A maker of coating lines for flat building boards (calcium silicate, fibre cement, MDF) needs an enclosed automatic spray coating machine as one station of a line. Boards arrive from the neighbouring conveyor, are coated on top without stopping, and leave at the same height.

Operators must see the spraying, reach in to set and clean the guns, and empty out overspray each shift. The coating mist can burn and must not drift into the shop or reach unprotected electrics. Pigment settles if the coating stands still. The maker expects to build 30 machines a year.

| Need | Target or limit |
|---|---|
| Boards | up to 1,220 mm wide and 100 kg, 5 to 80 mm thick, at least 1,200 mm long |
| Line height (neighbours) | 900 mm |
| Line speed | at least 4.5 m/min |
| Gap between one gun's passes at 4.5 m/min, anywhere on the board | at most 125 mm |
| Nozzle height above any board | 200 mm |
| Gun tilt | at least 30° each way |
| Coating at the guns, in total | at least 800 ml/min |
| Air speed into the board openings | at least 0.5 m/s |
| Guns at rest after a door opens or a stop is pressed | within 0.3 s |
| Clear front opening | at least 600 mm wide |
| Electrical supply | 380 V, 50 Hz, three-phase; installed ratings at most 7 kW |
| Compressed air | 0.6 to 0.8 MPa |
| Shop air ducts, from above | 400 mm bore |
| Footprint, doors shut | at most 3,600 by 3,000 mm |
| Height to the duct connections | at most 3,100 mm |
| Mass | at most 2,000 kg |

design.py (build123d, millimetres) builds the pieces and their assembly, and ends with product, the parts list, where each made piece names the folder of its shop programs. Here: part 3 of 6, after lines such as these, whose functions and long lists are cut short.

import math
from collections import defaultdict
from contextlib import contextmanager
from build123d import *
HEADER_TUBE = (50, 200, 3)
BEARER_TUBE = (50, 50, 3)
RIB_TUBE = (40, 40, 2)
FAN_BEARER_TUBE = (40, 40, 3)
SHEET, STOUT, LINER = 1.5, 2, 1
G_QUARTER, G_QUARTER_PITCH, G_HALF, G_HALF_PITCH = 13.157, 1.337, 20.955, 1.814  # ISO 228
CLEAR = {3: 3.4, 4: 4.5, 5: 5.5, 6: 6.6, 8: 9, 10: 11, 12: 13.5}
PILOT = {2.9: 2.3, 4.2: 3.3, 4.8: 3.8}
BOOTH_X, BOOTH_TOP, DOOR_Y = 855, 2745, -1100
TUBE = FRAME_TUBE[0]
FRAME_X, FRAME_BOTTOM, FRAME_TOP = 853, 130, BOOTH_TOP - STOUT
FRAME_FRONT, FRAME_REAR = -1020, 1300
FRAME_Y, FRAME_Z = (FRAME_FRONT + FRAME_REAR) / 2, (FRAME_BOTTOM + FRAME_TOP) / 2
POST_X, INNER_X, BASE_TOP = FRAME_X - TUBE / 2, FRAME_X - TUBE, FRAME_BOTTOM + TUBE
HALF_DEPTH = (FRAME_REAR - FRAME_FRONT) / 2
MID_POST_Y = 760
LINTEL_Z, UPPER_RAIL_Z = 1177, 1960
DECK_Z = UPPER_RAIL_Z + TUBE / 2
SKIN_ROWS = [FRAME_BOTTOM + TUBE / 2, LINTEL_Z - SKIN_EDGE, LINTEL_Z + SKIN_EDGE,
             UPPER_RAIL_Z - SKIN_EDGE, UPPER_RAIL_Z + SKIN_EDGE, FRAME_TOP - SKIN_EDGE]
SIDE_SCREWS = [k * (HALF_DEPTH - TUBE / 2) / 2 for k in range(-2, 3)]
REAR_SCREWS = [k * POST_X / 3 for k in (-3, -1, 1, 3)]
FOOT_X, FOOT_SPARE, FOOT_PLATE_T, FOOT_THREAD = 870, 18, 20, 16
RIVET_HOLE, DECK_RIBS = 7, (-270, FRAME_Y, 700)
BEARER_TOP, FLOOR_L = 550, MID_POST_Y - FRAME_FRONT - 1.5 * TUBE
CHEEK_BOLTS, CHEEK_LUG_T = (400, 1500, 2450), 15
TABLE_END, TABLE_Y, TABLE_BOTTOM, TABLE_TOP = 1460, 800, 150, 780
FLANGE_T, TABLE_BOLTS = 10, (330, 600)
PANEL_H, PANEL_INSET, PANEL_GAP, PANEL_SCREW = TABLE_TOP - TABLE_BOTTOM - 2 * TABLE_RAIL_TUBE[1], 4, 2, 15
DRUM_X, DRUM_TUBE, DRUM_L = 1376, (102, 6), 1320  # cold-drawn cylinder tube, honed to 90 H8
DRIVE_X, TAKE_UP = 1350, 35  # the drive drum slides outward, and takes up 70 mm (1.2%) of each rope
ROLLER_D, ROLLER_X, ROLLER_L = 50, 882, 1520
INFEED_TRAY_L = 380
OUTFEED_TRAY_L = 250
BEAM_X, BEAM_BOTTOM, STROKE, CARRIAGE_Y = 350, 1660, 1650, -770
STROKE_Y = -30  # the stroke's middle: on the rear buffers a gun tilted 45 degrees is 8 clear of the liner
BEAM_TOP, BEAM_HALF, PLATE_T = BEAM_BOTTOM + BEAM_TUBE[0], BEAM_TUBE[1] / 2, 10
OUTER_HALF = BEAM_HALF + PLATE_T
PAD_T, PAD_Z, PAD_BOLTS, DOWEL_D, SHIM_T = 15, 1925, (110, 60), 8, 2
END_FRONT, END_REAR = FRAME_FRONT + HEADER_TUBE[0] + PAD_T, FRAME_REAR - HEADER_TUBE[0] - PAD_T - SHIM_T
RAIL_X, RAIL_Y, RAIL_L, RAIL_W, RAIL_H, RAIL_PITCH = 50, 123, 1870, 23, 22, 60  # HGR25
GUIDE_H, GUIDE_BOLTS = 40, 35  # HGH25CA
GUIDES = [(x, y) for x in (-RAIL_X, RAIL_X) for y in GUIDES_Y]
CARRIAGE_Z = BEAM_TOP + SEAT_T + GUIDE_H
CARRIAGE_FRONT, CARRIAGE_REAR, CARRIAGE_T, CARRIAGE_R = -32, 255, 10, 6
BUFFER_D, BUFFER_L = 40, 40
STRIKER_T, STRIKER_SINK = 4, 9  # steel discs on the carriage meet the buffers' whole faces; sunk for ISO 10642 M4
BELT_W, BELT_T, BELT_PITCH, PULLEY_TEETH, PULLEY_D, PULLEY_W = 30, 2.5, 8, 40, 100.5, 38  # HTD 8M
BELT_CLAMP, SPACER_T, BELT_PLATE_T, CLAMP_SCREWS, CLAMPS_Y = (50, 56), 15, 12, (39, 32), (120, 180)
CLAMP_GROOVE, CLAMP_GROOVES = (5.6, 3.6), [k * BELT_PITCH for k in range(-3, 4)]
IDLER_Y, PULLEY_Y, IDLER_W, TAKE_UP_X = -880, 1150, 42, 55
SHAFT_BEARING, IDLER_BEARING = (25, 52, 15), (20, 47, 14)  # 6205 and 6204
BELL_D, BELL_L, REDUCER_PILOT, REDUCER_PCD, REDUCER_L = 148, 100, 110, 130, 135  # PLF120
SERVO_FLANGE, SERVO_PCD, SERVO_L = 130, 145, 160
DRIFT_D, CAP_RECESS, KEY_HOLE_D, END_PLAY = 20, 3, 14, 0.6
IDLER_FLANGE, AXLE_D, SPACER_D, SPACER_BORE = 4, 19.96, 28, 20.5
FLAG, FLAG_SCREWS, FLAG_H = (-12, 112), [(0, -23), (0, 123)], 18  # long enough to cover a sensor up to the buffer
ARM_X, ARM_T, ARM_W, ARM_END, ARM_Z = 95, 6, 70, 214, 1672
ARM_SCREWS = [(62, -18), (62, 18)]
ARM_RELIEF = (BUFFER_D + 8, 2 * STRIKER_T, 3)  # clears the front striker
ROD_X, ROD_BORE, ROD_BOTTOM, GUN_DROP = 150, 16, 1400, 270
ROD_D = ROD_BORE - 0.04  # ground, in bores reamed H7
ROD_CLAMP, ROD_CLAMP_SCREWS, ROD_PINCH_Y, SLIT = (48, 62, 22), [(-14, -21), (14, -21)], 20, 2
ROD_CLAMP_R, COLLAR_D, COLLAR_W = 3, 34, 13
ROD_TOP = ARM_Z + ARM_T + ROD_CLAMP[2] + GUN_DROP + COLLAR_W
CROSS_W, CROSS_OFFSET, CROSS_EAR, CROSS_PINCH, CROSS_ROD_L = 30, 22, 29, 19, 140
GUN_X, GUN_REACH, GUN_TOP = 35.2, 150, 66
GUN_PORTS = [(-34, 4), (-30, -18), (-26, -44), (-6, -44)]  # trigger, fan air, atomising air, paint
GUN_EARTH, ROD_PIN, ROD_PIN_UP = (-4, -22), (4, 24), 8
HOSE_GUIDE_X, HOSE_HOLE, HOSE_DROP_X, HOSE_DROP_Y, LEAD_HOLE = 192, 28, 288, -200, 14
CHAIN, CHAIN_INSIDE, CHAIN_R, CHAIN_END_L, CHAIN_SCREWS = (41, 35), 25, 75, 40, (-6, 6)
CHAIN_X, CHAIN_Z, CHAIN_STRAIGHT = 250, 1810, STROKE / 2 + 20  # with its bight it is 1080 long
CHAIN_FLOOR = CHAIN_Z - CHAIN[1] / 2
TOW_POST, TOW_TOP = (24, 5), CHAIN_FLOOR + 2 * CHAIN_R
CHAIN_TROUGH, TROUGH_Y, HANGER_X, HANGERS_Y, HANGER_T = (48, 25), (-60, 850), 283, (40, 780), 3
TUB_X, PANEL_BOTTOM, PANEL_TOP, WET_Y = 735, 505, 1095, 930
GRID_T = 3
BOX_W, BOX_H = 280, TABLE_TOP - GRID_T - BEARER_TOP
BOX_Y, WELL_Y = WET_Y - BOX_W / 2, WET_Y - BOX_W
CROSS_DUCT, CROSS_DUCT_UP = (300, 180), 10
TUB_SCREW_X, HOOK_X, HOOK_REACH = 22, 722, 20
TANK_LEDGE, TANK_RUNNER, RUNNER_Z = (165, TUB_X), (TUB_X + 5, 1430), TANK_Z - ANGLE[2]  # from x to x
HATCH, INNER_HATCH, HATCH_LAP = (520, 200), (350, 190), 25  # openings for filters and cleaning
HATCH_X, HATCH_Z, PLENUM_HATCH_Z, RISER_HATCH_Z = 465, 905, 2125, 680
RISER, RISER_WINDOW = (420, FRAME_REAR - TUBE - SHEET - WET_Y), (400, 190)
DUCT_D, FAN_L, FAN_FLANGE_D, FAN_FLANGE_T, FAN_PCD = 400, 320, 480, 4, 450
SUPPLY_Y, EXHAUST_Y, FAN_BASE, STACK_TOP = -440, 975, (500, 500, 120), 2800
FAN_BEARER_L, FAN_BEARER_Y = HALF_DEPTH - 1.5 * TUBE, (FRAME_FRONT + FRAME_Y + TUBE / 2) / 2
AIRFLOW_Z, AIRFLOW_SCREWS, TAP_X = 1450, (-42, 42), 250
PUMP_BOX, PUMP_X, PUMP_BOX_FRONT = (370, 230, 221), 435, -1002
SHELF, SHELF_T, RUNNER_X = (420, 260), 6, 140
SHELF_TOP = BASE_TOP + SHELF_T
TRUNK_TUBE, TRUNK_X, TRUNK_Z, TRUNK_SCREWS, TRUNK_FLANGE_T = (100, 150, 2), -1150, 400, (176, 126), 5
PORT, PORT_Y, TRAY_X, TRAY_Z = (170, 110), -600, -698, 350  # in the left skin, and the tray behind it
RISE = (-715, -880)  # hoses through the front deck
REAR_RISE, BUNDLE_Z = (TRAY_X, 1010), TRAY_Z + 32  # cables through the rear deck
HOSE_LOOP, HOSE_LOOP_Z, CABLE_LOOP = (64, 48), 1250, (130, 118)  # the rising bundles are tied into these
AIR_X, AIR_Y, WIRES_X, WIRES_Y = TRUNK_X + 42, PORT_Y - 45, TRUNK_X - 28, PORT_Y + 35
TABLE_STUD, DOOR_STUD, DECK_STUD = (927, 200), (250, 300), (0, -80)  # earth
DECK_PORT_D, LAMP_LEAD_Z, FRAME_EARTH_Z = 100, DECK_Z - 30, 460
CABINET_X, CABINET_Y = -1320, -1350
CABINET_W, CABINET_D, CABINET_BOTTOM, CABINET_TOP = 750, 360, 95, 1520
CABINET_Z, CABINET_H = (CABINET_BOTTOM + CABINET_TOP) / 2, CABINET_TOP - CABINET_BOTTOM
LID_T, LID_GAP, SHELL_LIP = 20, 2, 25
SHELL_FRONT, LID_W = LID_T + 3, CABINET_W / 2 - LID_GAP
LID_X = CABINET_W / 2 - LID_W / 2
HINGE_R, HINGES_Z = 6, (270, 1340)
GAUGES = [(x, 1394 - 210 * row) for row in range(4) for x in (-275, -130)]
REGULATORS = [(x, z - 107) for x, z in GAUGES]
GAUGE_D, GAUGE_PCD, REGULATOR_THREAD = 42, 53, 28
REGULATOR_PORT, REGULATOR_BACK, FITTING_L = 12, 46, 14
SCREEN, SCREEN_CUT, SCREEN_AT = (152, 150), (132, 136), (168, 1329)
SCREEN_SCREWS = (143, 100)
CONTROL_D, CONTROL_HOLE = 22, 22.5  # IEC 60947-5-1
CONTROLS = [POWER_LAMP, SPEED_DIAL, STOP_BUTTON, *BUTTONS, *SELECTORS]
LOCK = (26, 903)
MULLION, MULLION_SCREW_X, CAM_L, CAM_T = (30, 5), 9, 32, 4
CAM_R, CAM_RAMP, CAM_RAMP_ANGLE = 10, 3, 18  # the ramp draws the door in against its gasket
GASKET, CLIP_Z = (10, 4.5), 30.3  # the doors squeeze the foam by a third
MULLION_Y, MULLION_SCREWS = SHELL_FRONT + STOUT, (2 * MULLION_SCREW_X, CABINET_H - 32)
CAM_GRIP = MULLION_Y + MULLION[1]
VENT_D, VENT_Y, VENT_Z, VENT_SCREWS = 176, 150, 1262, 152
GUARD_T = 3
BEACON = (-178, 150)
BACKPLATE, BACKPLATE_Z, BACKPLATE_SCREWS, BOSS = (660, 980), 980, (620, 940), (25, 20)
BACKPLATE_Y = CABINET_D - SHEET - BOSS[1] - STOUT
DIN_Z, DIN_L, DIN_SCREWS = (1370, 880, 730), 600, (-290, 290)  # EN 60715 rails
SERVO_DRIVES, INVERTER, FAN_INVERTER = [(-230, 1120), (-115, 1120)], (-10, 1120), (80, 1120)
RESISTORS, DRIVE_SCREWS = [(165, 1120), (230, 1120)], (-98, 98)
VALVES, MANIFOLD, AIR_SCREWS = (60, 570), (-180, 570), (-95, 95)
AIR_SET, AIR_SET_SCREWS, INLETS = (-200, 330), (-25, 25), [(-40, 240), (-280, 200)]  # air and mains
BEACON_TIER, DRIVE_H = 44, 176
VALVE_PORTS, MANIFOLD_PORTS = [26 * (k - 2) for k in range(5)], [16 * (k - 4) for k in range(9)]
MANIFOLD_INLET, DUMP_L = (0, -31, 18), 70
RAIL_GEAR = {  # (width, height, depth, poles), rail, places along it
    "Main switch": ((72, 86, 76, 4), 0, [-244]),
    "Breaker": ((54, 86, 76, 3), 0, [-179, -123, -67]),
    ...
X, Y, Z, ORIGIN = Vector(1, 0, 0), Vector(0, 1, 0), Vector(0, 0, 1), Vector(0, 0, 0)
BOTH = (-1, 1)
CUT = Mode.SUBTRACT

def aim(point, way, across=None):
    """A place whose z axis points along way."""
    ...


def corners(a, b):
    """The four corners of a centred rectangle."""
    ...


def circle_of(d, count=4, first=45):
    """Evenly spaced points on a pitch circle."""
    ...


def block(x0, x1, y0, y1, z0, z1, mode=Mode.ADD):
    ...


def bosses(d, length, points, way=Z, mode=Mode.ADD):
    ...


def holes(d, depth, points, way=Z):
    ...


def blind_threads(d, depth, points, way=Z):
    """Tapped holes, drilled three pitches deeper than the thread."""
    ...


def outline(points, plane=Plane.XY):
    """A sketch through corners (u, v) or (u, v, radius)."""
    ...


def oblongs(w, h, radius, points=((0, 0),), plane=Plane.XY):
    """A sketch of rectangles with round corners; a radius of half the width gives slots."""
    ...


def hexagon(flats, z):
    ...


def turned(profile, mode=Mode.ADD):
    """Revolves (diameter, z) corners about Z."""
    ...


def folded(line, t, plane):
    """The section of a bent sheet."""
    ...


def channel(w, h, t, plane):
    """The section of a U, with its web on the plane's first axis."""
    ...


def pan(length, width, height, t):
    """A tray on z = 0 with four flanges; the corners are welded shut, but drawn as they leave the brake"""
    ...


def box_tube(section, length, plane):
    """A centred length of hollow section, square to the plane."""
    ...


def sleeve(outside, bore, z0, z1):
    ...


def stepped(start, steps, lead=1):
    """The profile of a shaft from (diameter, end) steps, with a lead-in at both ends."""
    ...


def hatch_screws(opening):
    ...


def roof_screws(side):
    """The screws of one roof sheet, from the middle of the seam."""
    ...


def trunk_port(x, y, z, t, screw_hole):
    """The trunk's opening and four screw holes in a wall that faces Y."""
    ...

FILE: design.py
def make_reducer_case():
    with BuildPart() as piece:
        turned(stepped(-4, [(REDUCER_PILOT - 0.04, 0), (108, REDUCER_L)], 0.5))
        extrude(oblongs(120, 120, 14), 12)
        extrude(oblongs(SERVO_FLANGE, SERVO_FLANGE, 12, plane=Plane.XY.offset(REDUCER_L)), -30)
        holes(40, REDUCER_L + 4, [(0, 0, -4)])
        holes(90, 40.4, [(0, 0, 19.8)])
        holes(REDUCER_PILOT, 5, [(0, 0, REDUCER_L)], -Z)
        holes(CLEAR[8], 12, circle_of(REDUCER_PCD))
        holes(8, 16, [(x, y, REDUCER_L) for x, y in circle_of(SERVO_PCD)], -Z)
    return piece.part


def make_reducer_output():
    with BuildPart() as piece:
        turned(stepped(-54, [(24.98, -4), (39.8, 20), (88, 60)]))
        block(0, 15.5, -3.98, 3.98, -51, -15)  # its key
    return piece.part


def make_reducer_input():
    with BuildPart() as piece:
        turned([(0, 60.5), (39.8, 60.5), (39.8, REDUCER_L - 7), (22, REDUCER_L - 7), (22, 78), (0, 78)])
    return piece.part


def make_servo_motor():
    with BuildPart() as piece:
        turned(stepped(-4, [(REDUCER_PILOT - 0.04, 0), (96, SERVO_L)], 0.5))
        extrude(oblongs(SERVO_FLANGE, SERVO_FLANGE, 12), 12)
        with BuildSketch(Plane.XY.offset(12)):
            RegularPolygon(63, 8, major_radius=False, rotation=22.5)
        extrude(amount=SERVO_L - 42)
        bosses(28, 90, [(0, 0, 100)], -X)  # power socket
        bosses(22, 75, [(0, 0, SERVO_L - 15)], -X)  # encoder socket
        holes(22.2, 30, [(0, 0, -4)])
        holes(71, 90.4, [(0, 0, 24.8)])
        holes(CLEAR[8], 12, circle_of(SERVO_PCD))
    return piece.part


def make_servo_rotor():
    with BuildPart() as piece:
        turned(stepped(-55, [(21.98, 25), (70, 115)]))
    return piece.part


def make_idler_pulley():
    with BuildPart() as piece:
        seat, width, half = IDLER_BEARING[1] - 0.02, IDLER_BEARING[2], IDLER_W / 2
        side = [(41, half - width), (seat, half - width), (seat, half - 0.5), (seat + 1, half), (110, half),
                (110, half - IDLER_FLANGE), (PULLEY_D, half - IDLER_FLANGE)]
        turned(side + [(d, -z) for d, z in side[::-1]])
    return piece.part


def make_idler_axle():
    with BuildPart() as piece:
        turned(stepped(-OUTER_HALF, [(AXLE_D, OUTER_HALF)]))
        holes(8, IDLER_BEARING[0], [(-IDLER_BEARING[0] / 2, 0, s * TAKE_UP_X) for s in BOTH], X)
    return piece.part


def make_idler_spacer():
    with BuildPart() as piece:
        sleeve(SPACER_D, SPACER_BORE, IDLER_W / 2, BEAM_HALF - END_PLAY)
        holes(CLEAR[8], SPACER_D, [(-SPACER_D / 2, 0, TAKE_UP_X)], X)
    return piece.part


def make_belt():
    with BuildPart() as piece:
        # Its two ends meet between the carriage's clamps; drawn as a closed back without teeth
        for d, mode in ((PULLEY_D + 2 * BELT_T, Mode.ADD), (PULLEY_D, CUT)):
            extrude(oblongs(PULLEY_Y - IDLER_Y + d, d, d / 2, plane=Plane.YZ), BELT_W / 2, both=True, mode=mode)
    return piece.part


# ---- Carriage and gun mounts
def clamp_screws():
    return [(u, y + v) for y in CLAMPS_Y for u, v in corners(*CLAMP_SCREWS)]


def guide_screws():
    return [(x + u, y + v) for x, y in GUIDES for u, v in corners(GUIDE_BOLTS, GUIDE_BOLTS)]


def striker_seats():
    """The carriage plate's two ends: the way each faces, and its two places in line with the buffers."""
    return [(way, [(s * RAIL_X, y, CARRIAGE_T / 2) for s in BOTH]) for way, y in ((-Y, CARRIAGE_FRONT), (Y, CARRIAGE_REAR))]


def make_carriage_plate():
    with BuildPart() as piece:
        extrude(oblongs(2 * OUTER_HALF, CARRIAGE_REAR - CARRIAGE_FRONT, CARRIAGE_R, [(0, (CARRIAGE_FRONT + CARRIAGE_REAR) / 2)]),
                CARRIAGE_T)
        holes(CLEAR[6], CARRIAGE_T, guide_screws())
        holes(CLEAR[5], CARRIAGE_T, clamp_screws())
        holes(8, CARRIAGE_T, [(s * x, y) for s in BOTH for x, y in ARM_SCREWS])
        holes(5, CARRIAGE_T, FLAG_SCREWS)
        for way, seats in striker_seats():
            blind_threads(4, 10, seats, -way)
    return piece.part


def make_striker():
    with BuildPart() as piece:
        bosses(BUFFER_D, STRIKER_T, [ORIGIN])
        with Locations((0, 0, STRIKER_T)):
            CounterSinkHole(CLEAR[4] / 2, STRIKER_SINK / 2, counter_sink_angle=90)
    return piece.part


def make_belt_spacer():
    with BuildPart() as piece:
        Box(*BELT_CLAMP, SPACER_T)
        holes(CLEAR[5], SPACER_T, [(x, y, -SPACER_T / 2) for x, y in corners(*CLAMP_SCREWS)])
    return piece.part


def make_belt_clamp():
    with BuildPart() as piece:
        Box(*BELT_CLAMP, BELT_PLATE_T, align=(Align.CENTER, Align.CENTER, Align.MAX))
        with Locations(*((0, y) for y in CLAMP_GROOVES)):
            Box(BELT_CLAMP[0], CLAMP_GROOVE[0], 2 * CLAMP_GROOVE[1], mode=CUT)
        holes(5, BELT_PLATE_T, corners(*CLAMP_SCREWS), -Z)
    return piece.part


def make_sensor_flag():
    with BuildPart() as piece:
        front, rear, top = FLAG[0] + STOUT, FLAG[1] - STOUT, FLAG_H - STOUT
        line = [(front - 22, 0), (front, 0, 2 * STOUT), (front, top, STOUT), (rear, top, STOUT), (rear, 0, 2 * STOUT), (rear + 22, 0)]
        extrude(folded(line, STOUT, Plane.YZ), 10, both=True)
        holes(CLEAR[5], STOUT, FLAG_SCREWS)
    return piece.part


def make_gun_arm():
    with BuildPart() as piece:
        drop, r = ARM_Z - CARRIAGE_Z - CARRIAGE_T, 1.5 * ARM_T
        extrude(folded([(45, 0), (ARM_X, 0, r), (ARM_X, drop, r + ARM_T), (ARM_END, drop)], ARM_T, Plane.XZ), ARM_W / 2, both=True)
        extrude(oblongs(*ARM_RELIEF, [(RAIL_X, s * ARM_W / 2) for s in BOTH]), ARM_T, mode=CUT)
        holes(CLEAR[8], ARM_T, ARM_SCREWS)
        holes(ROD_BORE + 1, ARM_T, [(ROD_X, 0, drop)])
        holes(6, ARM_T, [(ROD_X + x, y, drop) for x, y in ROD_CLAMP_SCREWS])
        holes(HOSE_HOLE, ARM_T, [(HOSE_GUIDE_X, 0, drop)])
    return piece.part


def make_tow_post():
    with BuildPart() as piece:
        w, t = TOW_POST
        line = [(CHAIN_X + CHAIN[0] / 2, TOW_TOP - ARM_Z), (ARM_END, TOW_TOP - ARM_Z, 2.5 * t), (ARM_END, 0)]
        extrude(folded(line, t, Plane.XZ), w / 2, both=True)
        holes(5, t, [(CHAIN_X + x, 0, TOW_TOP - ARM_Z) for x in CHAIN_SCREWS], -Z)
    return piece.part


def make_chain_end():
    with BuildPart() as piece:
        (w, h), half = CHAIN, CHAIN_END_L / 2
        block(-w / 2, w / 2, -half, half, 0, h)
        block(-CHAIN_INSIDE / 2, CHAIN_INSIDE / 2, -half, half, (h - CHAIN_INSIDE) / 2, h, CUT)
        holes(CLEAR[5], h, [(x, 0) for x in CHAIN_SCREWS])
    return piece.part


def make_chain_trough():
    with BuildPart() as piece:
        front, rear = TROUGH_Y
        extrude(channel(*CHAIN_TROUGH, SHEET, Plane.XZ.offset(-front)), front - rear)
        holes(PILOT[4.2], SHEET, [(x, STROKE_Y) for x in CHAIN_SCREWS])
    return piece.part


def make_trough_hanger():
    with BuildPart() as piece:
        extrude(channel(DECK_Z - CHAIN_FLOOR + SHEET + HANGER_T, 50, HANGER_T, Plane.XZ), 20, both=True)
    return piece.part


def make_rod_clamp():
    with BuildPart() as piece:
        w, length, h = ROD_CLAMP
        extrude(oblongs(w, length, ROD_CLAMP_R), h)
        holes(ROD_BORE, h, [ORIGIN])
        holes(CLEAR[6], h, ROD_CLAMP_SCREWS)
        holes(CLEAR[6], w / 2, [(0, ROD_PINCH_Y, h / 2)], X)
        holes(6, w / 2, [(0, ROD_PINCH_Y, h / 2)], -X)
        block(-SLIT / 2, SLIT / 2, 0, length / 2, 0, h, CUT)
    return piece.part


def make_gun_rod():
    with BuildPart() as piece:
        bosses(ROD_D, ROD_TOP - ROD_BOTTOM, [ORIGIN])
        holes(ROD_PIN[0], ROD_D, [(0, -ROD_D / 2, ROD_PIN_UP)], Y)
    return piece.part


def make_cross_rod():
    with BuildPart() as piece:
        Cylinder(ROD_D / 2, CROSS_ROD_L)
    return piece.part


def make_cross_clamp():
    with BuildPart() as piece:
        half = CROSS_W / 2
        block(-half, half, -CROSS_EAR, CROSS_OFFSET + CROSS_EAR, -half, half)
        holes(ROD_BORE, CROSS_W, [(0, 0, -half)])
        holes(ROD_BORE, CROSS_W, [(-half, CROSS_OFFSET, 0)], X)
        for y, way in ((-CROSS_PINCH, -X), (CROSS_OFFSET + CROSS_PINCH, -Z)):
            holes(CLEAR[6], half, [(0, y, 0)], way)
            holes(6, half, [(0, y, 0)], -way)
        block(-SLIT / 2, SLIT / 2, -CROSS_EAR, 0, -half, half, CUT)
        block(-half, half, CROSS_OFFSET, CROSS_OFFSET + CROSS_EAR, -SLIT / 2, SLIT / 2, CUT)
    return piece.part


def make_collar():
    with BuildPart() as piece:
        sleeve(COLLAR_D, ROD_D, 0, COLLAR_W)
        block(-0.8, 0.8, 0, COLLAR_D, 0, COLLAR_W, CUT)
    return piece.part


def make_spray_gun():
    with BuildPart() as piece:
        extrude(oblongs(40, 60, 4, [(0, -14)], Plane.XY.offset(-60)), 76)
        for d, z0, z1 in ((36, 16, 45), (10, 45, 52), (20, 52, GUN_TOP), (28, -115, -60), (38, -138, -115),
                          (28, -144, -138), (5, -GUN_REACH, -144)):
            bosses(d, z1 - z0, [(0, -CROSS_OFFSET, z0)])  # piston cap, needle knob, barrel, ring, air cap, nozzle
        bosses(7, 12, [(0, s * 10 - CROSS_OFFSET, -144) for s in BOTH], -Z)  # horns
        bosses(13, 18, [(20, y, z) for y, z in GUN_PORTS], X)
        bosses(6, 18, [(20, *GUN_EARTH)], X)  # earth terminal
        holes(ROD_BORE, 40, [(-20, 0, 0)], X)
        holes(8, 16, [ORIGIN], Y)
    return piece.part


# ---- Control cabinet: sheet pieces have their origin on the floor, under the seam of the doors
def make_cabinet_shell():
    with BuildPart() as piece:
        side, back = CABINET_W / 2, CABINET_D - SHEET
        half = [(side - SHELL_LIP, SHELL_FRONT), (side, SHELL_FRONT, 2 * SHEET), (side, CABINET_D, 2 * SHEET)]
        line = half + [(-p[0], *p[1:]) for p in half[::-1]]
        extrude(folded(line, SHEET, Plane.XY.offset(CABINET_BOTTOM + STOUT)), CABINET_H - 2 * STOUT)
        with BuildSketch(Plane.YZ.offset(side)), Locations((VENT_Y, VENT_Z)):
            Circle(VENT_D / 2)
            Circle(24, mode=CUT)
            for spoke in (45, -45):
                Rectangle(VENT_D + 2, 9, rotation=spoke, mode=CUT)
        extrude(amount=-SHEET, mode=CUT)
        holes(CLEAR[4], SHEET, [(side, VENT_Y + y, VENT_Z + z) for y, z in corners(VENT_SCREWS, VENT_SCREWS)], -X)
        intake = [(CABINET_D / 2, 220 + 20 * k) for k in range(8)]
        extrude(oblongs(160, 8, 4, intake, Plane.YZ.offset(-side)), SHEET, mode=CUT)
        trunk_port(TRUNK_X - CABINET_X, back, TRUNK_Z, SHEET, CLEAR[5])
        holes(25.5, SHEET, [(x, back, z) for x, z in INLETS], Y)
        holes(PILOT[4.2], SHEET, [(AIR_SET[0] + x, back, AIR_SET[1] + 45) for x in AIR_SET_SCREWS], Y)
    return piece.part


def cabinet_end():
    """The floor of the cabinet, with a lip that stands up behind the doors."""
    block(-CABINET_W / 2, CABINET_W / 2, SHELL_FRONT, CABINET_D, 0, STOUT)
    lip = CABINET_W / 2 - SHELL_LIP - 0.5
    block(-lip - STOUT, lip + STOUT, SHELL_FRONT, SHELL_FRONT + 3 * STOUT, 0, STOUT, CUT)
    line = [(SHELL_FRONT, SHELL_LIP), (SHELL_FRONT, 0, 2 * STOUT), (SHELL_FRONT + 10, 0)]
    extrude(folded(line, STOUT, Plane.YZ), lip, both=True)
    holes(CLEAR[5], STOUT, [(s * MULLION_SCREW_X, SHELL_FRONT, (CABINET_H - MULLION_SCREWS[1]) / 2) for s in BOTH], Y)


def make_cabinet_floor():
    with BuildPart() as piece:
        cabinet_end()
    return piece.part


def make_cabinet_top():
    with BuildPart() as piece:
        cabinet_end()  # fitted upside down
        holes(CONTROL_HOLE, STOUT, [(-BEACON[0], BEACON[1])])
    return piece.part


def make_mullion():
    with BuildPart() as piece:
        Box(*MULLION, CABINET_H - 12)
        holes(5, MULLION[1], [(x, -MULLION[1] / 2, z) for x, z in corners(*MULLION_SCREWS)], Y)
    return piece.part


def make_keeper():
    with BuildPart() as piece:
        line = [(-45, SHEET), (-12, SHEET, 2 * STOUT), (-12, LID_T, STOUT), (12, LID_T)]
        extrude(folded(line, STOUT, Plane.XY), 40, both=True)
    return piece.part

def make_door_gasket():
    with BuildPart() as piece:
        w, t = GASKET
        extrude(oblongs(CABINET_W, CABINET_H, 1, plane=Plane.XZ), t)
        extrude(oblongs(CABINET_W - 2 * w, CABINET_H - 2 * w, 1, plane=Plane.XZ), t, mode=CUT)
    return piece.part


def make_cabinet_foot():
    with BuildPart() as piece:
        top, toe, t = 70, 45, 3
        extrude(folded([(0, top), (0, 0, 2 * t), (top, 0)], t, Plane.XY), CABINET_BOTTOM)
        for plane in (Plane.XZ, Plane.YZ):
            extrude(outline([(toe, 0), (top, 0), (top, CABINET_BOTTOM)], plane), t, both=True, mode=CUT)
    return piece.part


def make_gauge_door():
    with BuildPart() as piece:
        with Locations(aim((-LID_X, 0, CABINET_Z), Y, X)):
            add(pan(LID_W, CABINET_H, LID_T, SHEET))
        holes(GAUGE_D + 0.5, SHEET, [(x, 0, z) for x, z in GAUGES], Y)
        holes(PILOT[2.9], SHEET, [(x + u, 0, z + v) for x, z in GAUGES for u, v in circle_of(GAUGE_PCD, 3, 90)], Y)
        holes(REGULATOR_THREAD + 0.5, SHEET, [(x, 0, z) for x, z in REGULATORS], Y)
    return piece.part


def make_control_door():
    with BuildPart() as piece:
        with Locations(aim((LID_X, 0, CABINET_Z), Y, X)):
            add(pan(LID_W, CABINET_H, LID_T, SHEET))
        holes(CONTROL_HOLE, SHEET, [(x, 0, z) for x, z in (*CONTROLS, LOCK)], Y)
        extrude(oblongs(*SCREEN_CUT, 1, [SCREEN_AT], Plane.XZ), -SHEET, mode=CUT)
        holes(CLEAR[3], SHEET, [(SCREEN_AT[0] + x, 0, SCREEN_AT[1] + z) for x, z in corners(*SCREEN_SCREWS)], Y)
    return piece.part


def backplate_screws():
    """Where rails, drives and valves are screwed to the mounting plate, as (x, z)."""
    rails = [(x, z) for z in DIN_Z for x in DIN_SCREWS]
    drives = [(x, z + v) for x, z in (*SERVO_DRIVES, INVERTER, FAN_INVERTER, *RESISTORS) for v in DRIVE_SCREWS]
    return rails, drives + [(x + u, z) for x, z in (VALVES, MANIFOLD) for u in AIR_SCREWS]


def make_mounting_plate():
    with BuildPart() as piece:
        extrude(oblongs(*BACKPLATE, 5, [(0, BACKPLATE_Z)]), -STOUT)
        holes(CLEAR[8], STOUT, [(x, BACKPLATE_Z + z) for x, z in corners(*BACKPLATE_SCREWS)], -Z)
        for points in backplate_screws():
            holes(PILOT[4.2], STOUT, points, -Z)
    return piece.part


def make_trunk():
    with BuildPart() as piece:
        length = PANEL_INSET - TABLE_Y - CABINET_Y - CABINET_D - 2 * TRUNK_FLANGE_T
        box_tube(TRUNK_TUBE, length, Plane.ZX.offset(length / 2))
    return piece.part


def make_trunk_flange():
    with BuildPart() as piece:
        extrude(oblongs(TRUNK_SCREWS[0] + 20, TRUNK_SCREWS[1] + 20, 8, plane=Plane.XZ), -TRUNK_FLANGE_T)
        trunk_port(0, 0, 0, TRUNK_FLANGE_T, 5)
    return piece.part


def make_hinge_pin():
    with BuildPart() as piece:
        turned([(0, -30), (11.4, -30, 3), (11.4, 0), (6, 0), (6, CLIP_Z), (5, CLIP_Z), (5, CLIP_Z + 0.75), (6, CLIP_Z + 0.75),
                (6, 33), (4, 34), (0, 34)])
        extrude(outline([(-5, 0), (5, 0), (HINGE_R, 4), (HINGE_R, 14), (-HINGE_R, 14), (-HINGE_R, 4)], Plane.XY.offset(-1)), -25)
    return piece.part


def make_hinge_socket():
    with BuildPart() as piece:
        turned([(0, 0), (11.4, 0), (11.4, 30, 1), (0, 30)])
        extrude(outline([(-5, 0), (5, 0), (HINGE_R, -4), (HINGE_R, -14), (-HINGE_R, -14), (-HINGE_R, -4)], Plane.XY.offset(1)), 25)
        holes(6.1, 30, [ORIGIN])
    return piece.part


def make_hinge_clip():
    with BuildPart() as piece:
        sleeve(11, 5, 0, 0.7)
        block(0, 6, -2.1, 2.1, 0, 0.7, CUT)
    return piece.part


# ---- Door and roof fittings: the panel's face is z = 0, and +Z points out of the cabinet
def make_lock_barrel():
    with BuildPart() as piece:
        turned([(12.2, -18), (CONTROL_D, -18), (CONTROL_D, 0), (30, 0), (28, 5), (12.2, 5)])
    return piece.part


def make_lock_handle():
    with BuildPart() as piece:
        turned(stepped(-CAM_GRIP, [(18, -18.2), (12, 5.2), (24, 22)]))
        block(-4, 4, -4, 4, -CAM_GRIP - CAM_T + 0.2, -CAM_GRIP)
        extrude(oblongs(10, 50, 5, [(0, -15)], Plane.XY.offset(12)), 9)
        holes(6, 15.2, [(0, 0, -CAM_GRIP - CAM_T)])
    return piece.part


def cam_blank():
    with BuildPart() as blank:
        root = CAM_R + CAM_T
        extrude(outline([(0, -CAM_R), (0, 0), (-root, 0), (-root, CAM_R), (-CAM_L, CAM_R, 3), (-CAM_L, -CAM_R, 3)]), -CAM_T)
        bosses(2 * CAM_R, CAM_T, [ORIGIN], -Z)
        block(-4.1, 4.1, -4.1, 4.1, -CAM_T, 0, CUT)
    return blank.part


def make_lock_cam():
    with BuildPart() as piece:
        add(cam_blank())
        run = CAM_RAMP / math.tan(math.radians(CAM_RAMP_ANGLE))
        extrude(outline([(CAM_R - run, 0), (CAM_R, -CAM_RAMP), (CAM_R, 0)], Plane.YZ.offset(-CAM_R - CAM_T)), -CAM_L, mode=CUT)
    return piece.part


def make_gauge():
    with BuildPart() as piece:
        turned([(0, -40), (10, -40), (10, -24), (GAUGE_D, -24), (GAUGE_D, 0), (62, 0), (62, 2), (46, 2), (45, 7), (41, 7), (41, 3), (0, 3)])
        holes(CLEAR[3], 2, circle_of(GAUGE_PCD, 3, 90))
        bosses(5, 3, [(0, 0, 3)])
        extrude(outline([(-2, 0), (2, -1), (5, 17)], Plane.XY.offset(5)), 1)  # pointer
    return piece.part


def make_gauge_dial():
    with BuildPart() as piece:
        sleeve(41, 5, 3, 4.5)
        with Locations((0, 0, 4.5)), PolarLocations(17, 11, -45, 270, endpoint=True):
            Box(4, 0.8, 0.6, mode=CUT)
    return piece.part


def make_air_regulator():
    with BuildPart() as piece:
        turned([(0, -SHEET), (REGULATOR_THREAD, -SHEET), (REGULATOR_THREAD, 9), (27, 9), (26, 40, 3), (0, 40)])
        extrude(oblongs(42, 42, 5, plane=Plane.XY.offset(-SHEET)), SHEET - REGULATOR_BACK)
        holes(G_QUARTER, 10, [(s * REGULATOR_PORT, 0, -REGULATOR_BACK) for s in BOTH])  # inlet and outlet, G1/4
        bosses(7, FITTING_L, [(0, 0, -REGULATOR_BACK)], -Z)  # gauge port
        holes(3, 24, [(x, y, 16) for x, y in circle_of(28, 10)])
    return piece.part


def make_air_fitting():
    with BuildPart() as piece:
        turned([(6, -7), (G_QUARTER, -7), (G_QUARTER, 0), (16, 0), (16, FITTING_L), (8, FITTING_L), (8, 0), (6, 0)])
    return piece.part


def make_regulator_nut():
    with BuildPart() as piece:
        extrude(hexagon(38, 0), 7)
        holes(REGULATOR_THREAD, 7, [ORIGIN])
    return piece.part


def make_ring_nut():
    with BuildPart() as piece:
        extrude(hexagon(27, 0), 6)
        holes(CONTROL_D, 6, [ORIGIN])
    return piece.part


def control_body(head):
    """A 22 mm panel device: contact block, threaded neck, bezel, and the head's profile."""
    turned([(0, -20), (CONTROL_D, -20), (CONTROL_D, 0), (29, 0), (29, 6), *head])
    block(-7, 7, -8, 8, -48, -20)


FLUSH_HEAD = [(27, 11), (23, 11), (23, 13, 1), (0, 13)]
LENS_HEAD = [(28, 6), (28, 18, 7), (0, 18)]
MUSHROOM_HEAD = [(20, 8), (20, 18), (40, 18), (40, 30, 8), (0, 30)]


def make_power_lamp():
    with BuildPart() as piece:
        control_body(LENS_HEAD)
    return piece.part


def make_start_button():
    with BuildPart() as piece:
        control_body(FLUSH_HEAD)
    return piece.part


def make_stop_button():
    with BuildPart() as piece:
        control_body(FLUSH_HEAD)
    return piece.part


def make_cycle_start_button():
    with BuildPart() as piece:
        control_body(MUSHROOM_HEAD)
    return piece.part


def make_cycle_stop_button():
    with BuildPart() as piece:
        control_body(MUSHROOM_HEAD)
    return piece.part


def make_emergency_stop():
    with BuildPart() as piece:
        control_body(MUSHROOM_HEAD)
    return piece.part


def make_selector():
    with BuildPart() as piece:
        control_body(FLUSH_HEAD)
        with Locations(Location((0, 0, 19), (0, 0, 30))):
            Box(7, 25, 14)
    return piece.part


def make_speed_dial():
    with BuildPart() as piece:
        control_body([(0, 6)])
        extrude(oblongs(36, 84, 3), 8)
        block(-14, 14, 14, 36, 7, 8, CUT)
        bosses(18, 14, [(0, -22, 8)])
    return piece.part


def make_touch_screen():
    with BuildPart() as piece:
        extrude(oblongs(*SCREEN, 5), 8)
        extrude(oblongs(SCREEN_CUT[0] - 1, SCREEN_CUT[1] - 1, 2), -36)
        extrude(oblongs(SCREEN[0] - 30, SCREEN[1] - 40, 1, [(0, 3)], Plane.XY.offset(8)), -1.5, mode=CUT)
        holes(3, 6, corners(*SCREEN_SCREWS))
        block(-15, 15, -50, -38, -46, -36)  # socket
    return piece.part


def make_finger_guard():
    with BuildPart() as piece:
        extrude(oblongs(180, 180, 10), -GUARD_T)
        holes(VENT_D, GUARD_T, [ORIGIN], -Z)
        for spoke in (45, -45):
            with Locations(Location((0, 0, -GUARD_T / 2), (0, 0, spoke))):
                Box(VENT_D + 2, 8, GUARD_T)
        for d in range(54, VENT_D - 9, 14):
            sleeve(d, d - 4, -GUARD_T, 0)
        holes(CLEAR[4], GUARD_T, corners(VENT_SCREWS, VENT_SCREWS), -Z)
    return piece.part


def make_cable_grip():
    with BuildPart() as piece:
        extrude(oblongs(TRUNK_SCREWS[0] + 20, TRUNK_SCREWS[1] + 20, 8, plane=Plane.XZ), -3)
        extrude(oblongs(150, 100, 8, plane=Plane.XZ), -28)
        for x, w, h in ((WIRES_X, 66, 55), (AIR_X, 39, 39)):
            extrude(oblongs(w, h, 3, [(x - TRUNK_X, 0)], Plane.XZ), -28, mode=CUT)
        holes(CLEAR[5], 3, [(x, 0, z) for x, z in corners(*TRUNK_SCREWS)], Y)
    return piece.part


def make_cabinet_fan():
    with BuildPart() as piece:
        extrude(oblongs(180, 180, 10), -50)
        holes(VENT_D - 4, 50, [ORIGIN], -Z)
        for spoke in (45, -45):
            with Locations(Location((0, 0, -47), (0, 0, spoke))):
                Box(VENT_D, 8, 6)
        turned([(0, -50), (70, -50), (70, -44), (8, -44), (8, -15), (0, -15)])
        holes(PILOT[4.2], 20, corners(VENT_SCREWS, VENT_SCREWS), -Z)
    return piece.part


def make_cabinet_fan_rotor():
    with BuildPart() as piece:
        turned([(8.2, -43.8), (70, -43.8), (70, -6, 5), (0, -6), (0, -14.8), (8.2, -14.8)])
        for k in range(7):
            with Locations(Rot(0, 0, 360 * k / 7) * Pos(54, 0, -25) * Rot(-40, 0, 0)):
                Box(56, 44, 2)
    return piece.part


def make_beacon_base():
    with BuildPart() as piece:
        turned(stepped(-20, [(CONTROL_D, 0), (44, 8), (22, 123), (48, 280)]))
    return piece.part


def beacon_tier():
    turned(stepped(0, [(48, BEACON_TIER)]))


def make_blue_tier():
    with BuildPart() as piece:
        beacon_tier()
    return piece.part


def make_green_tier():
    with BuildPart() as piece:
        beacon_tier()
    return piece.part


def make_amber_tier():
    with BuildPart() as piece:
        beacon_tier()
    return piece.part


def make_red_tier():
    with BuildPart() as piece:
        beacon_tier()
    return piece.part


def make_air_set():
    with BuildPart() as piece:
        block(-35, 35, -25, 55, 0, 3)
        block(-55, 55, -25, 25, 3, 63)
        bosses(48, 110, [(0, -25, 35)], -Y)
        bosses(34, 55, [(0, 25, 40)], Y)
        bosses(22, 150, [(-75, 0, 35)], X)
        holes(CLEAR[4], 3, [(x, 45) for x in AIR_SET_SCREWS])
    return piece.part


def make_gland():
    with BuildPart() as piece:
        turned([(0, -10), (25, -10), (25, 0), (29, 0), (29, 28, 5), (0, 28)])
        extrude(hexagon(32, 0), 6)
        holes(17, 38, [(0, 0, -10)])
    return piece.part


def make_mains_plug():
    with BuildPart() as piece:
        turned([(0, 0), (34, 0), (70, 60), (70, 110), (63, 110), (63, 160), (57, 160), (57, 115), (0, 115)])
        bosses(6, 36, [(x, y, 115) for x, y in circle_of(30, 5)])
    return piece.part


def make_gland_nut():
    with BuildPart() as piece:
        extrude(hexagon(32, 0), 6)
        holes(25, 6, [ORIGIN])
    return piece.part


# ---- Gear on the mounting plate: its face is z = 0, and y is up
def make_din_rail():
    with BuildPart() as piece:
        half = [(13.5, 0), (13.5, 6.5), (17.5, 6.5), (17.5, 7.5), (12.5, 7.5), (12.5, 1)]
        extrude(outline(half + [(-y, z) for y, z in half[::-1]], Plane.YZ), DIN_L / 2, both=True)
        holes(CLEAR[4], 1, [(x, 0) for x in DIN_SCREWS])
    return piece.part


def rail_device(name):
    """A housing that clips round the rail's lips, with a row of terminals on each shoulder."""
    w, h, d, poles = RAIL_GEAR[name][0]
    block(-w / 2, w / 2, -h / 2, h / 2, 4, d - 18)
    block(-w / 2, w / 2, 18 - h / 2, h / 2 - 18, d - 18, d)
    block(-w / 2, w / 2, -17.5, 17.5, 6.5, 7.5, CUT)
    block(-w / 2, w / 2, -17, 17, 4, 6.5, CUT)
    holes(4.5, 4, [(w * ((k + 0.5) / poles - 0.5), s * (h / 2 - 9), d - 18) for k in range(poles) for s in BOTH], -Z)


def plate_device(w, d):
    """A housing with a screw tab above and below."""
    block(-w / 2, w / 2, -106, 106, 0, 3)
    block(-w / 2, w / 2, -DRIVE_H / 2, DRIVE_H / 2, 3, d)
    holes(CLEAR[4], 3, [(0, y) for y in DRIVE_SCREWS])


def make_main_switch():
    with BuildPart() as piece:
        rail_device("Main switch")
    return piece.part


def make_breaker():
    with BuildPart() as piece:
        rail_device("Breaker")
    return piece.part


def make_control_breaker():
    with BuildPart() as piece:
        rail_device("Control breaker")
    return piece.part


def make_power_supply():
    with BuildPart() as piece:
        rail_device("Power supply")
    return piece.part


def make_safety_relay():
    with BuildPart() as piece:
        rail_device("Safety relay")
    return piece.part


def make_plc():
    with BuildPart() as piece:
        rail_device("PLC")
    return piece.part


def make_contactor():
    with BuildPart() as piece:
        rail_device("Contactor")
    return piece.part


def make_sensor_barrier():
    with BuildPart() as piece:
        rail_device("Sensor barrier")
    return piece.part


def make_door_terminals():
    with BuildPart() as piece:
        rail_device("Door terminals")
    return piece.part


def make_field_terminals():
    with BuildPart() as piece:
        rail_device("Field terminals")
    return piece.part


def make_servo_drive():
    with BuildPart() as piece:
        plate_device(85, 170)
        for y in (-60, -10, 40):
            block(5, 30, y, y + 35, 170, 182)  # sockets
    return piece.part


def make_inverter():
    with BuildPart() as piece:
        plate_device(72, 135)
        block(-28, 28, 10, 75, 135, 143)  # keypad
    return piece.part


def make_fan_inverter():
    with BuildPart() as piece:
        plate_device(80, 150)
        block(-28, 28, 10, 75, 150, 158)  # keypad
    return piece.part


def make_braking_resistor():
    with BuildPart() as piece:
        plate_device(50, 30)
    return piece.part


def make_valve_island():
    with BuildPart() as piece:
        block(-104, 104, -25, 25, 0, 3)
        block(-84, 84, -30, 30, 3, 28)
        for x in VALVE_PORTS:
            block(x - 11, x + 11, -30, 55, 28, 62)
        bosses(12, 14, [(x, -30, 45) for x in VALVE_PORTS], -Y)
        holes(CLEAR[4], 3, [(x, 0) for x in AIR_SCREWS])
    return piece.part


def make_air_manifold():
    with BuildPart() as piece:
        block(-104, 104, -15, 15, 0, 3)
        block(-84, 84, -15, 15, 3, 33)
        bosses(13, 14, [(x, 0, 33) for x in MANIFOLD_PORTS])
        bosses(28, 16, [MANIFOLD_INLET], Y)
        holes(G_HALF, 14, [MANIFOLD_INLET], Y)
        holes(CLEAR[4], 3, [(x, 0) for x in AIR_SCREWS])
    return piece.part


def make_dump_valve():
    with BuildPart() as piece:
        turned(stepped(-10, [(G_HALF, 0), (22, DUMP_L)]))
        block(-22, 22, -15, 15, 0, DUMP_L - 16)
        block(22, 70, -14, 14, 10, 44)  # solenoid
        bosses(22, 40, [(-22, 0, 27)], -X)  # silencer
    return piece.part


# ---- Standard parts
FLATS = {6: 10, 8: 13, 10: 16, 12: 18}


def shank(d, length):
    return [(0, -length), (d - 1.2, -length), (d, 0.6 - length), (d, 0)]


def make_cap_screw(d, length):
    head, key = {3: (5.5, 2.5), 5: (8.5, 4), 6: (10, 5), 8: (13, 6)}[d]
    with BuildPart() as piece:
        turned([*shank(d, length), (head, 0), (head, 0.9 * d), (0.9 * head, d), (0, d)])
        extrude(hexagon(key, d), -0.55 * d, mode=CUT)
    return piece.part


def make_button_screw(d, length):
    head, key = {5: (9.5, 3), 6: (10.5, 4)}[d]
    with BuildPart() as piece:
        turned([*shank(d, length), (head, 0), (head, 0.1 * d), (0.8 * head, 0.38 * d), (0.8 * d, 0.55 * d), (0, 0.55 * d)])
        extrude(hexagon(key, 0.55 * d), -0.35 * d, mode=CUT)
    return piece.part


def make_sunk_screw(d, length):
    head, key = 2.24 * d, {4: 2.5}[d]
    with BuildPart() as piece:
        turned([*shank(d, length)[:-1], (d, (d - head) / 2), (head, 0), (0, 0)])
        extrude(hexagon(key, 0), -0.4 * d, mode=CUT)
    return piece.part


def make_tapping_screw(d, length):
    with BuildPart() as piece:
        turned([(0, -length), (0.2 * d, -length), (d, 0.8 * d - length), (d, 0), (1.9 * d, 0), (1.9 * d, 0.48 * d),
                (1.25 * d, 0.83 * d), (0, 0.83 * d)])
        with Locations((0, 0, 0.83 * d)):
            Box(d, 0.2 * d, 0.8 * d, mode=CUT)
            Box(0.2 * d, d, 0.8 * d, mode=CUT)
    return piece.part


def make_set_screw(d, length):
    with BuildPart() as piece:
        turned([*shank(d, length), (0, 0)])
        extrude(hexagon(d / 2, 0), -0.39 * length, mode=CUT)
    return piece.part


def make_bolt(d, length):
    with BuildPart() as piece:
        turned([*shank(d, length), (0, 0)])
        extrude(hexagon(FLATS[d], 0), {6: 4, 8: 5.3, 10: 6.4, 12: 7.5}[d])
    return piece.part


def make_nut(d, height):
    with BuildPart() as piece:
        extrude(hexagon(FLATS[d], 0), height)
        holes(d, height, [ORIGIN])
    return piece.part


def make_ring(outside, bore, width):
    """A washer, or one ring of a ball bearing."""
    with BuildPart() as piece:
        sleeve(outside, bore, 0, width)
    return piece.part


def make_clinch_nut():
    with BuildPart() as piece:
        turned([(6, -0.9), (8.7, -0.9), (8.7, 0), (11, 0), (11, 4), (6, 4)])
    return piece.part


def make_dowel():
    with BuildPart() as piece:
        turned(stepped(0, [(DOWEL_D, 24)], 0.8))
    return piece.part


# ---- Fitting: each put() places copies, and records their step, their body and their joins
# Screws on carriages, drums, reducers, fans and pump go in with medium thread-locker; listed as plain threads
# Folded and welded sheet work has its free edges broken by hand, and its corner welds dressed; not drawn
# Welds run all round wherever air or paint stands behind them, and flanges are bedded in sealant; not drawn
places, bodies, joins, joints, couples, stops, drives, tools = defaultdict(list), {"frame": []}, [], [], [], [], [], []
order, cables = [], []
benches, frames = [order], [Location()]


def heading(move):
    """A move given in the current frame, in the frame of the product."""
    return [round(v, 3) for v in (frames[-1] * Pos(move)).position - frames[-1].position]


def step(names, moves):
    """moves lead from the copies' place outward; a word tells how they are formed in place."""
    names = list(names)
    if isinstance(moves, str):
        return {"put": names, "in_place": moves}
    if isinstance(moves, list):
        return {"put": names, "path": [heading(m) for m in moves]} if moves else {"put": names}
    return {"put": names, "from": heading(moves.normalized()), "travel": round(moves.length)}


def lay(piece, spots, body="frame", **held):
    """Places copies of a piece, and joins each to the copies named by weld=, press=, glue= and so on."""
    names = []
    for spot in spots if isinstance(spots, list) else [spots]:
        places[piece].append(frames[-1] * spot)
        names.append(f"{piece}-{len(places[piece])}")
    bodies.setdefault(body, []).extend(names)
    joins.extend([name, other, how] for how, others in held.items() for other in others for name in names)
    return names


def put(piece, spots, moves, body="frame", **held):
    names = lay(piece, spots, body, **held)
    benches[-1].append(step(names, moves))
    return names


def put_unit(spot, moves, *parts):
    """The (piece, body) parts of a bought unit go in together."""
    names = [lay(piece, spot, body)[0] for piece, body in parts]
    benches[-1].append(step(names, moves))
    return names


def fasten(piece, points, way, body="frame", then=(), singly=False, **held):
    """Screws, nuts or washers that seat at the points and come from way; then is the rest of their way out."""
    length = float(piece.rpartition("x")[2]) if "x" in piece else 15
    moves = [way * (length + 5), *then] if then else way * (length + 5)
    for batch in [[p] for p in points] if singly else [points]:
        put(piece, [aim(p, way) for p in batch], moves, body, **held)


@contextmanager
def bench(name, moves):
    """What is put inside is built aside, and then goes in as one."""
    benches.append([])
    yield
    steps = benches.pop()
    benches[-1] += [{"group": name, "steps": steps}, step(["@" + name], moves)]


@contextmanager
def within(spot):
    frames.append(frames[-1] * spot)
    yield
    frames.pop()


def joint(name, kind, at, axis, on="frame", **more):
    point = [round(v, 3) for v in (frames[-1] * Pos(at)).position]
    joints.append({"name": name, "type": kind, "on": on, "moves": name, "at": point, "axis": heading(axis), **more})


def facing(side):
    """Turns a piece of the right side round for the left."""
    return Rot(0, 0, 90 - 90 * side)


SIDE, GUNS = {-1: "left", 1: "right"}, [(s, t) for s in BOTH for t in BOTH]
FRONT_POST_Y, REAR_POST_Y = FRAME_FRONT + TUBE / 2, FRAME_REAR - TUBE / 2
BASE_Z, ROOF_Z, DECK_TOP = FRAME_BOTTOM + TUBE / 2, FRAME_TOP - TUBE / 2, DECK_Z + SHEET
BOOTH_FEET = {FRONT_POST_Y: "front", -MID_POST_Y: "base", MID_POST_Y: "base", REAR_POST_Y: "rear"}
TRAYS = {1: ("Infeed", INFEED_TRAY_L), -1: ("Outfeed", OUTFEED_TRAY_L)}
DRUMS = {1: DRUM_X, -1: DRIVE_X}
FROM_FRONT, FROM_ABOVE = Y * -2800, Z * 2800
ON_SHELF = Pos(PUMP_X, PUMP_BOX_FRONT, SHELF_TOP)
IN_CABINET = Pos(CABINET_X, CABINET_Y, 0)
ON_DOORS, ON_PLATE = aim(ORIGIN, -Y, X), aim((0, BACKPLATE_Y, 0), -Y, X)
EXHAUST_FAN, SUPPLY_FAN = Pos(0, EXHAUST_Y, DECK_TOP + FAN_BASE[2]), aim((0, SUPPLY_Y, FRAME_TOP), -Z, X)


def earth_stud(point, way, metal, body="frame"):
    """The boss is the last weld before painting, and its face is masked."""
    put("Weld boss", aim(point, way), way * 30, body, weld=metal)
    fasten("Earth bolt M8x16", [Vector(point) + way * BOSS[1]], way, body)


def weld_side_frame(s):
    """One side of the booth, welded flat in a jig; gives its members."""
    x, side = s * POST_X, {}
    with bench(f"{SIDE[s]} side frame", X * 200 if s > 0 else []):
        side["base"] = put("Base rail", Pos(x, FRAME_Y, BASE_Z) * facing(s), [])
        side["mids"] = put("Mid post", [Pos(x, t * MID_POST_Y, BASE_TOP) for t in BOTH], Z * 100, weld=side["base"])
        lintel = side["lintel"] = put("Side rail", Pos(x, FRAME_Y, LINTEL_Z) * facing(s), Z * 100, weld=side["mids"])
        side["front"] = put("Front post", Pos(x, FRONT_POST_Y, FRAME_Z) * facing(s), Y * -100, weld=side["base"] + lintel)
        side["upper"] = put("Side rail", Pos(x, FRAME_Y, UPPER_RAIL_Z) * facing(s), Y * 100, weld=side["front"])
        side["roof"] = put("Roof rail", Pos(x, FRAME_Y, ROOF_Z) * facing(s), Y * 100, weld=side["front"])
        side["rear"] = put("Rear post", Pos(x, REAR_POST_Y, FRAME_Z) * Rot(0, 0, 45 - 45 * s), Y * 100,
                           weld=side["base"] + lintel + side["upper"] + side["roof"])
        put("Crush sleeve", [aim((x, FRONT_POST_Y, z), Y) for z in CHEEK_BOLTS], Y * -100, weld=side["front"])
        for t, post in zip(BOTH, side["mids"]):
            for z in TABLE_BOLTS:  # the tub will hide these nuts
                crush = put("Crush sleeve", aim((x, t * MID_POST_Y, z), X), X * 100, weld=[post])
                put("Weld nut M12", aim((s * INNER_X, t * MID_POST_Y, z), X * -s), X * -s * 30, weld=crush)
    return side


def weld_frame():
    """The MIG-welded frame with its decks, riser and sill, painted as one; gives the decks."""
    left, spans = weld_side_frame(-1), []

    def span(piece, spot, member, k=0, also=()):
        names = put(piece, spot, X * 100, weld=[left[member][k], *also])
        spans.append((names[0], member, k))
        return names

    backward, header_z = Rot(-90, 0, 0), DECK_Z - HEADER_TUBE[1] / 2
    low = span("Base cross rail", Pos(0, FRONT_POST_Y, BASE_Z), "front") + span("Base cross rail", Pos(0, MID_POST_Y, BASE_Z), "base")
    headers = span("Front header", Pos(0, FRAME_FRONT + HEADER_TUBE[0] / 2, header_z), "front")
    headers += span("Rear header", Pos(0, FRAME_REAR - HEADER_TUBE[0] / 2, header_z), "rear")
    eaves = span("Cross rail", Pos(0, FRONT_POST_Y, ROOF_Z), "front")
    span("Cross rail", Pos(0, REAR_POST_Y, BASE_Z) * backward, "rear")
    waist = span("Seam rail", Pos(0, REAR_POST_Y, LINTEL_Z) * backward, "rear")
    span("Eaves rail", Pos(0, REAR_POST_Y, ROOF_Z), "rear")
    ridge = span("Seam rail", Pos(0, FRAME_Y, ROOF_Z), "roof")
    for k, t in enumerate(BOTH):
        span("Bearer", Pos(0, t * MID_POST_Y, BEARER_TOP - BEARER_TUBE[1] / 2), "mids", k)
    for y, way, header in zip((END_FRONT, END_REAR + SHIM_T), (Y, -Y), headers):
        put("Beam pad", [aim((s * BEAM_X, y, PAD_Z), -way, X) for s in BOTH], [way * 50, FROM_ABOVE], weld=[header])
    decks = [span(name, Pos(0, FRAME_Y, DECK_Z), "upper", also=[header])[0] for name, header in zip(("Front deck", "Rear deck"), headers)]
    with bench("riser", X * 1200), within(Pos(0, WET_Y, BEARER_TOP)):
        riser = put("Riser", Pos(), [], weld=decks[1:])
        with bench("riser back", Y * 50):
            back = put("Riser back", Pos(0, RISER[1], 0), [], weld=riser + decks[1:] + waist)
            fasten("Clinch nut M6", [(x, RISER[1], RISER_HATCH_Z - BEARER_TOP + z) for x, z in hatch_screws(INNER_HATCH)], -Y, press=back)
        put("Riser floor", Pos(), Z * -50, weld=riser)
    for y, under in zip(DECK_RIBS, (decks[:1], decks, decks[1:])):
        put("Deck rib", Pos(0, y, DECK_TOP + RIB_TUBE[1] / 2), X * 1800, weld=under)
    bulkhead = span("Bulkhead", Pos(0, WET_Y + SHEET, 0), "base", also=left["lintel"])
    right = weld_side_frame(1)
    joins.extend([name, right[member][k], "weld"] for name, member, k in spans)
    runners = put("Shelf runner", [Pos(PUMP_X + s * RUNNER_X, FRAME_FRONT + TUBE, BASE_TOP - BEARER_TUBE[0] / 2) for s in BOTH],
                  Z * -120, weld=low)
    for k in range(2):
        put("Booth floor", Pos(0, FRAME_FRONT + TUBE + k * FLOOR_L / 2, BASE_TOP - BEARER_TUBE[0]), Z * -120,
            weld=runners + left["base"] + right["base"])
    put("Rear floor", Pos(0, MID_POST_Y + TUBE / 2, BASE_TOP - BEARER_TUBE[0]), Z * -120, weld=bulkhead + left["base"] + right["base"])
    put("Fan bearer", [Pos(x, FAN_BEARER_Y, FRAME_TOP - FAN_BEARER_TUBE[0] / 2) for x in REAR_SCREWS[1:-1]], Z * 100, weld=eaves + ridge)
    for k, (s, t) in enumerate(GUNS, 1):
        with bench(f"chain trough {k}", [Z * -250, FROM_FRONT]), within(Pos(s * BEAM_X, 0, CHAIN_FLOOR - SHEET)):
            gutter = put("Chain trough", Pos(t * CHAIN_X, 0, 0), [])
            for y, deck_sheet in zip(HANGERS_Y, decks):
                put("Trough hanger", aim((t * HANGER_X, y, (DECK_Z - CHAIN_FLOOR + SHEET - HANGER_T) / 2), X * -t, Z), X * t * 60,
                    weld=[*gutter, deck_sheet])
    put("Pump shelf", Pos(PUMP_X, PUMP_BOX_FRONT, BASE_TOP), FROM_FRONT, weld=runners)
    put("Cable tray", Pos(TRAY_X, 0, TRAY_Z), FROM_FRONT, weld=left["mids"])
    put("Hose loop", aim((HOSE_LOOP[1] - INNER_X, FRONT_POST_Y, HOSE_LOOP_Z), -X, Y), X * 50, weld=left["front"])
    sill = put("Sill", Pos(0, DOOR_Y, 0), Y * -100, weld=low[:1])
    for x in (-600, 0, 600):
        put("Sill bracket", Pos(x, DOOR_Y, 0), X * (1000 - x), weld=sill + low[:1])
    with bench("fan base", [Z * 20, Y * 700]), within(EXHAUST_FAN * Rot(180, 0, 0)):
        plinth = put("Fan base", Pos(), [], weld=decks[1:])
        fasten("Clinch nut M6", [(x, y, STOUT) for x, y in circle_of(FAN_PCD)], Z, press=plinth)
    for s, side in zip(BOTH, (left, right)):
        put("Cable loop", aim((s * (INNER_X - CABLE_LOOP[1]), REAR_RISE[1], LINTEL_Z), X * s, Y), [X * -s * 10, Z * 100, X * s * 300],
            weld=side["lintel"])
        for y, member in BOOTH_FEET.items():
            put("Booth foot plate", Pos(s * FOOT_X, y, FRAME_BOTTOM - FOOT_PLATE_T) * facing(s), Z * -50, weld=side[member])
    put("Weld boss", Pos(*DECK_STUD, DECK_TOP), Z * 800, weld=decks[:1])
    earth_stud((-INNER_X, -MID_POST_Y, FRAME_EARTH_Z), X, left["mids"][:1])
    fasten("Earth bolt M8x16", [(*DECK_STUD, DECK_TOP + BOSS[1])], Z)
    return decks


def dress_frame():
    """What goes on the painted frame: rivet nuts for skins, roof, liners and tub, grommets and feet."""
    # The rivet nuts' holes are spotted through their sheets and drilled once the frame is welded
    seats = [((s * FRAME_X, FRAME_Y + y, z), X * s) for s in BOTH for y in SIDE_SCREWS for z in SKIN_ROWS]
    seats += [((x, FRAME_REAR, z), Y) for x in REAR_SCREWS for z in SKIN_ROWS]
    seats += [((x, FRAME_Y + y, FRAME_TOP), Z) for side in BOTH for x, y in roof_screws(side)]
    seats += [((s * INNER_X, FRAME_Y + y, z), X * -s) for s in BOTH for y in SIDE_SCREWS[1::2] for z in (LINTEL_Z, UPPER_RAIL_Z)]
    seats += [((s * (TUB_X + TUB_SCREW_X), t * MID_POST_Y, BEARER_TOP), Z) for s in BOTH for t in BOTH]
    batches = defaultdict(list)
    for point, way in seats:
        batches[member_at(Vector(point) - way), tuple(way)].append(point)
    for (member, way), points in batches.items():
        fasten("Rivet nut", points, Vector(way), crimp=[member])  # upset behind the wall by a setting tool
    put("Deck grommet", [Pos(*p, DECK_Z) for p in (RISE, REAR_RISE)], Z * 800)
    put("Deck grommet", aim((TRAY_X, WET_Y + SHEET, BUNDLE_Z), Y), Y * 500)
    for s, t in GUNS:
        fit_chain_end(Pos(s * BEAM_X + t * CHAIN_X, STROKE_Y, CHAIN_FLOOR), "Tapping screw 4.2x13",
                      then=[Y * -100, Z * -300, FROM_FRONT])
    put("Hose grommet", [Pos(s * BEAM_X + t * HOSE_DROP_X, HOSE_DROP_Y, DECK_Z) for s, t in GUNS], Z * 800)
    put("Booth foot", [Pos(s * FOOT_X, y, 0) for s in BOTH for y in BOOTH_FEET], Z * -60)


def member_at(point):
    """The copy of the drilled frame tube in whose wall the point lies."""
    post, along = (TUBE, TUBE, FRAME_TOP - FRAME_BOTTOM), (TUBE, 2 * (HALF_DEPTH - TUBE), TUBE)
    across = (2 * INNER_X, TUBE, TUBE)
    sizes = {"Front post": post, "Rear post": post, "Base rail": along, "Side rail": along, "Roof rail": along,
             "Cross rail": across, "Seam rail": across, "Eaves rail": across,
             "Rear header": (2 * INNER_X, *HEADER_TUBE[:2]), "Bearer": (2 * INNER_X, *BEARER_TUBE[:2]),
             "Fan bearer": (FAN_BEARER_TUBE[1], FAN_BEARER_L, FAN_BEARER_TUBE[0])}
    return next(f"{piece}-{k}" for piece, size in sizes.items() for k, place in enumerate(places[piece], 1)
                if all(2 * abs(v) < whole for v, whole in zip((place.inverse() * Pos(point)).position, size)))


def fit_tub():
    """Two exhaust boxes and their cross duct, TIG-welded; gives the grids."""
    with bench("tub", FROM_FRONT):
        duct = put("Cross duct", Pos(0, 0, BEARER_TOP + CROSS_DUCT_UP), [])
        put("Cross duct lid", Pos(0, 0, BEARER_TOP + CROSS_DUCT_UP + CROSS_DUCT[1]), Z * 50, weld=duct)
        grids, ledge_x = [], sum(TANK_LEDGE) / 2
        for s, name in ((1, "Front exhaust box"), (-1, "Rear exhaust box")):
            with within(facing(s) * Pos(0, -BOX_Y, BEARER_TOP)):
                box = put(name, Pos(), Y * -50, weld=duct)
                put("Tank ledge", [Pos(s * t * ledge_x, BOX_W / 2, RUNNER_Z - BEARER_TOP) for t in BOTH], [Y * 50, Z * -100], weld=box)
                if s < 0:
                    put("Pressure tap", aim((TAP_X, -BOX_W / 2, BOX_H - 40), -Y), Y * -30, weld=box)
                for t in BOTH:
                    put("Box end", Pos(t * TUB_X, 0, 0) * facing(t), X * t * 50, weld=box)
                grids += put("Filter grid", Pos(0, 0, BOX_H), Z * 50, weld=box)
                put("Tub roller lug", Pos(0, BOX_Y - ROLLER_L / 2, BOX_H + GRID_T) * facing(-1), Z * 50, weld=grids[-1:])
    fasten("Button screw M5x12", [(s * (TUB_X + TUB_SCREW_X), t * MID_POST_Y, BEARER_TOP + SHEET) for s in BOTH for t in BOTH], Z,
           then=[FROM_FRONT])
    return grids
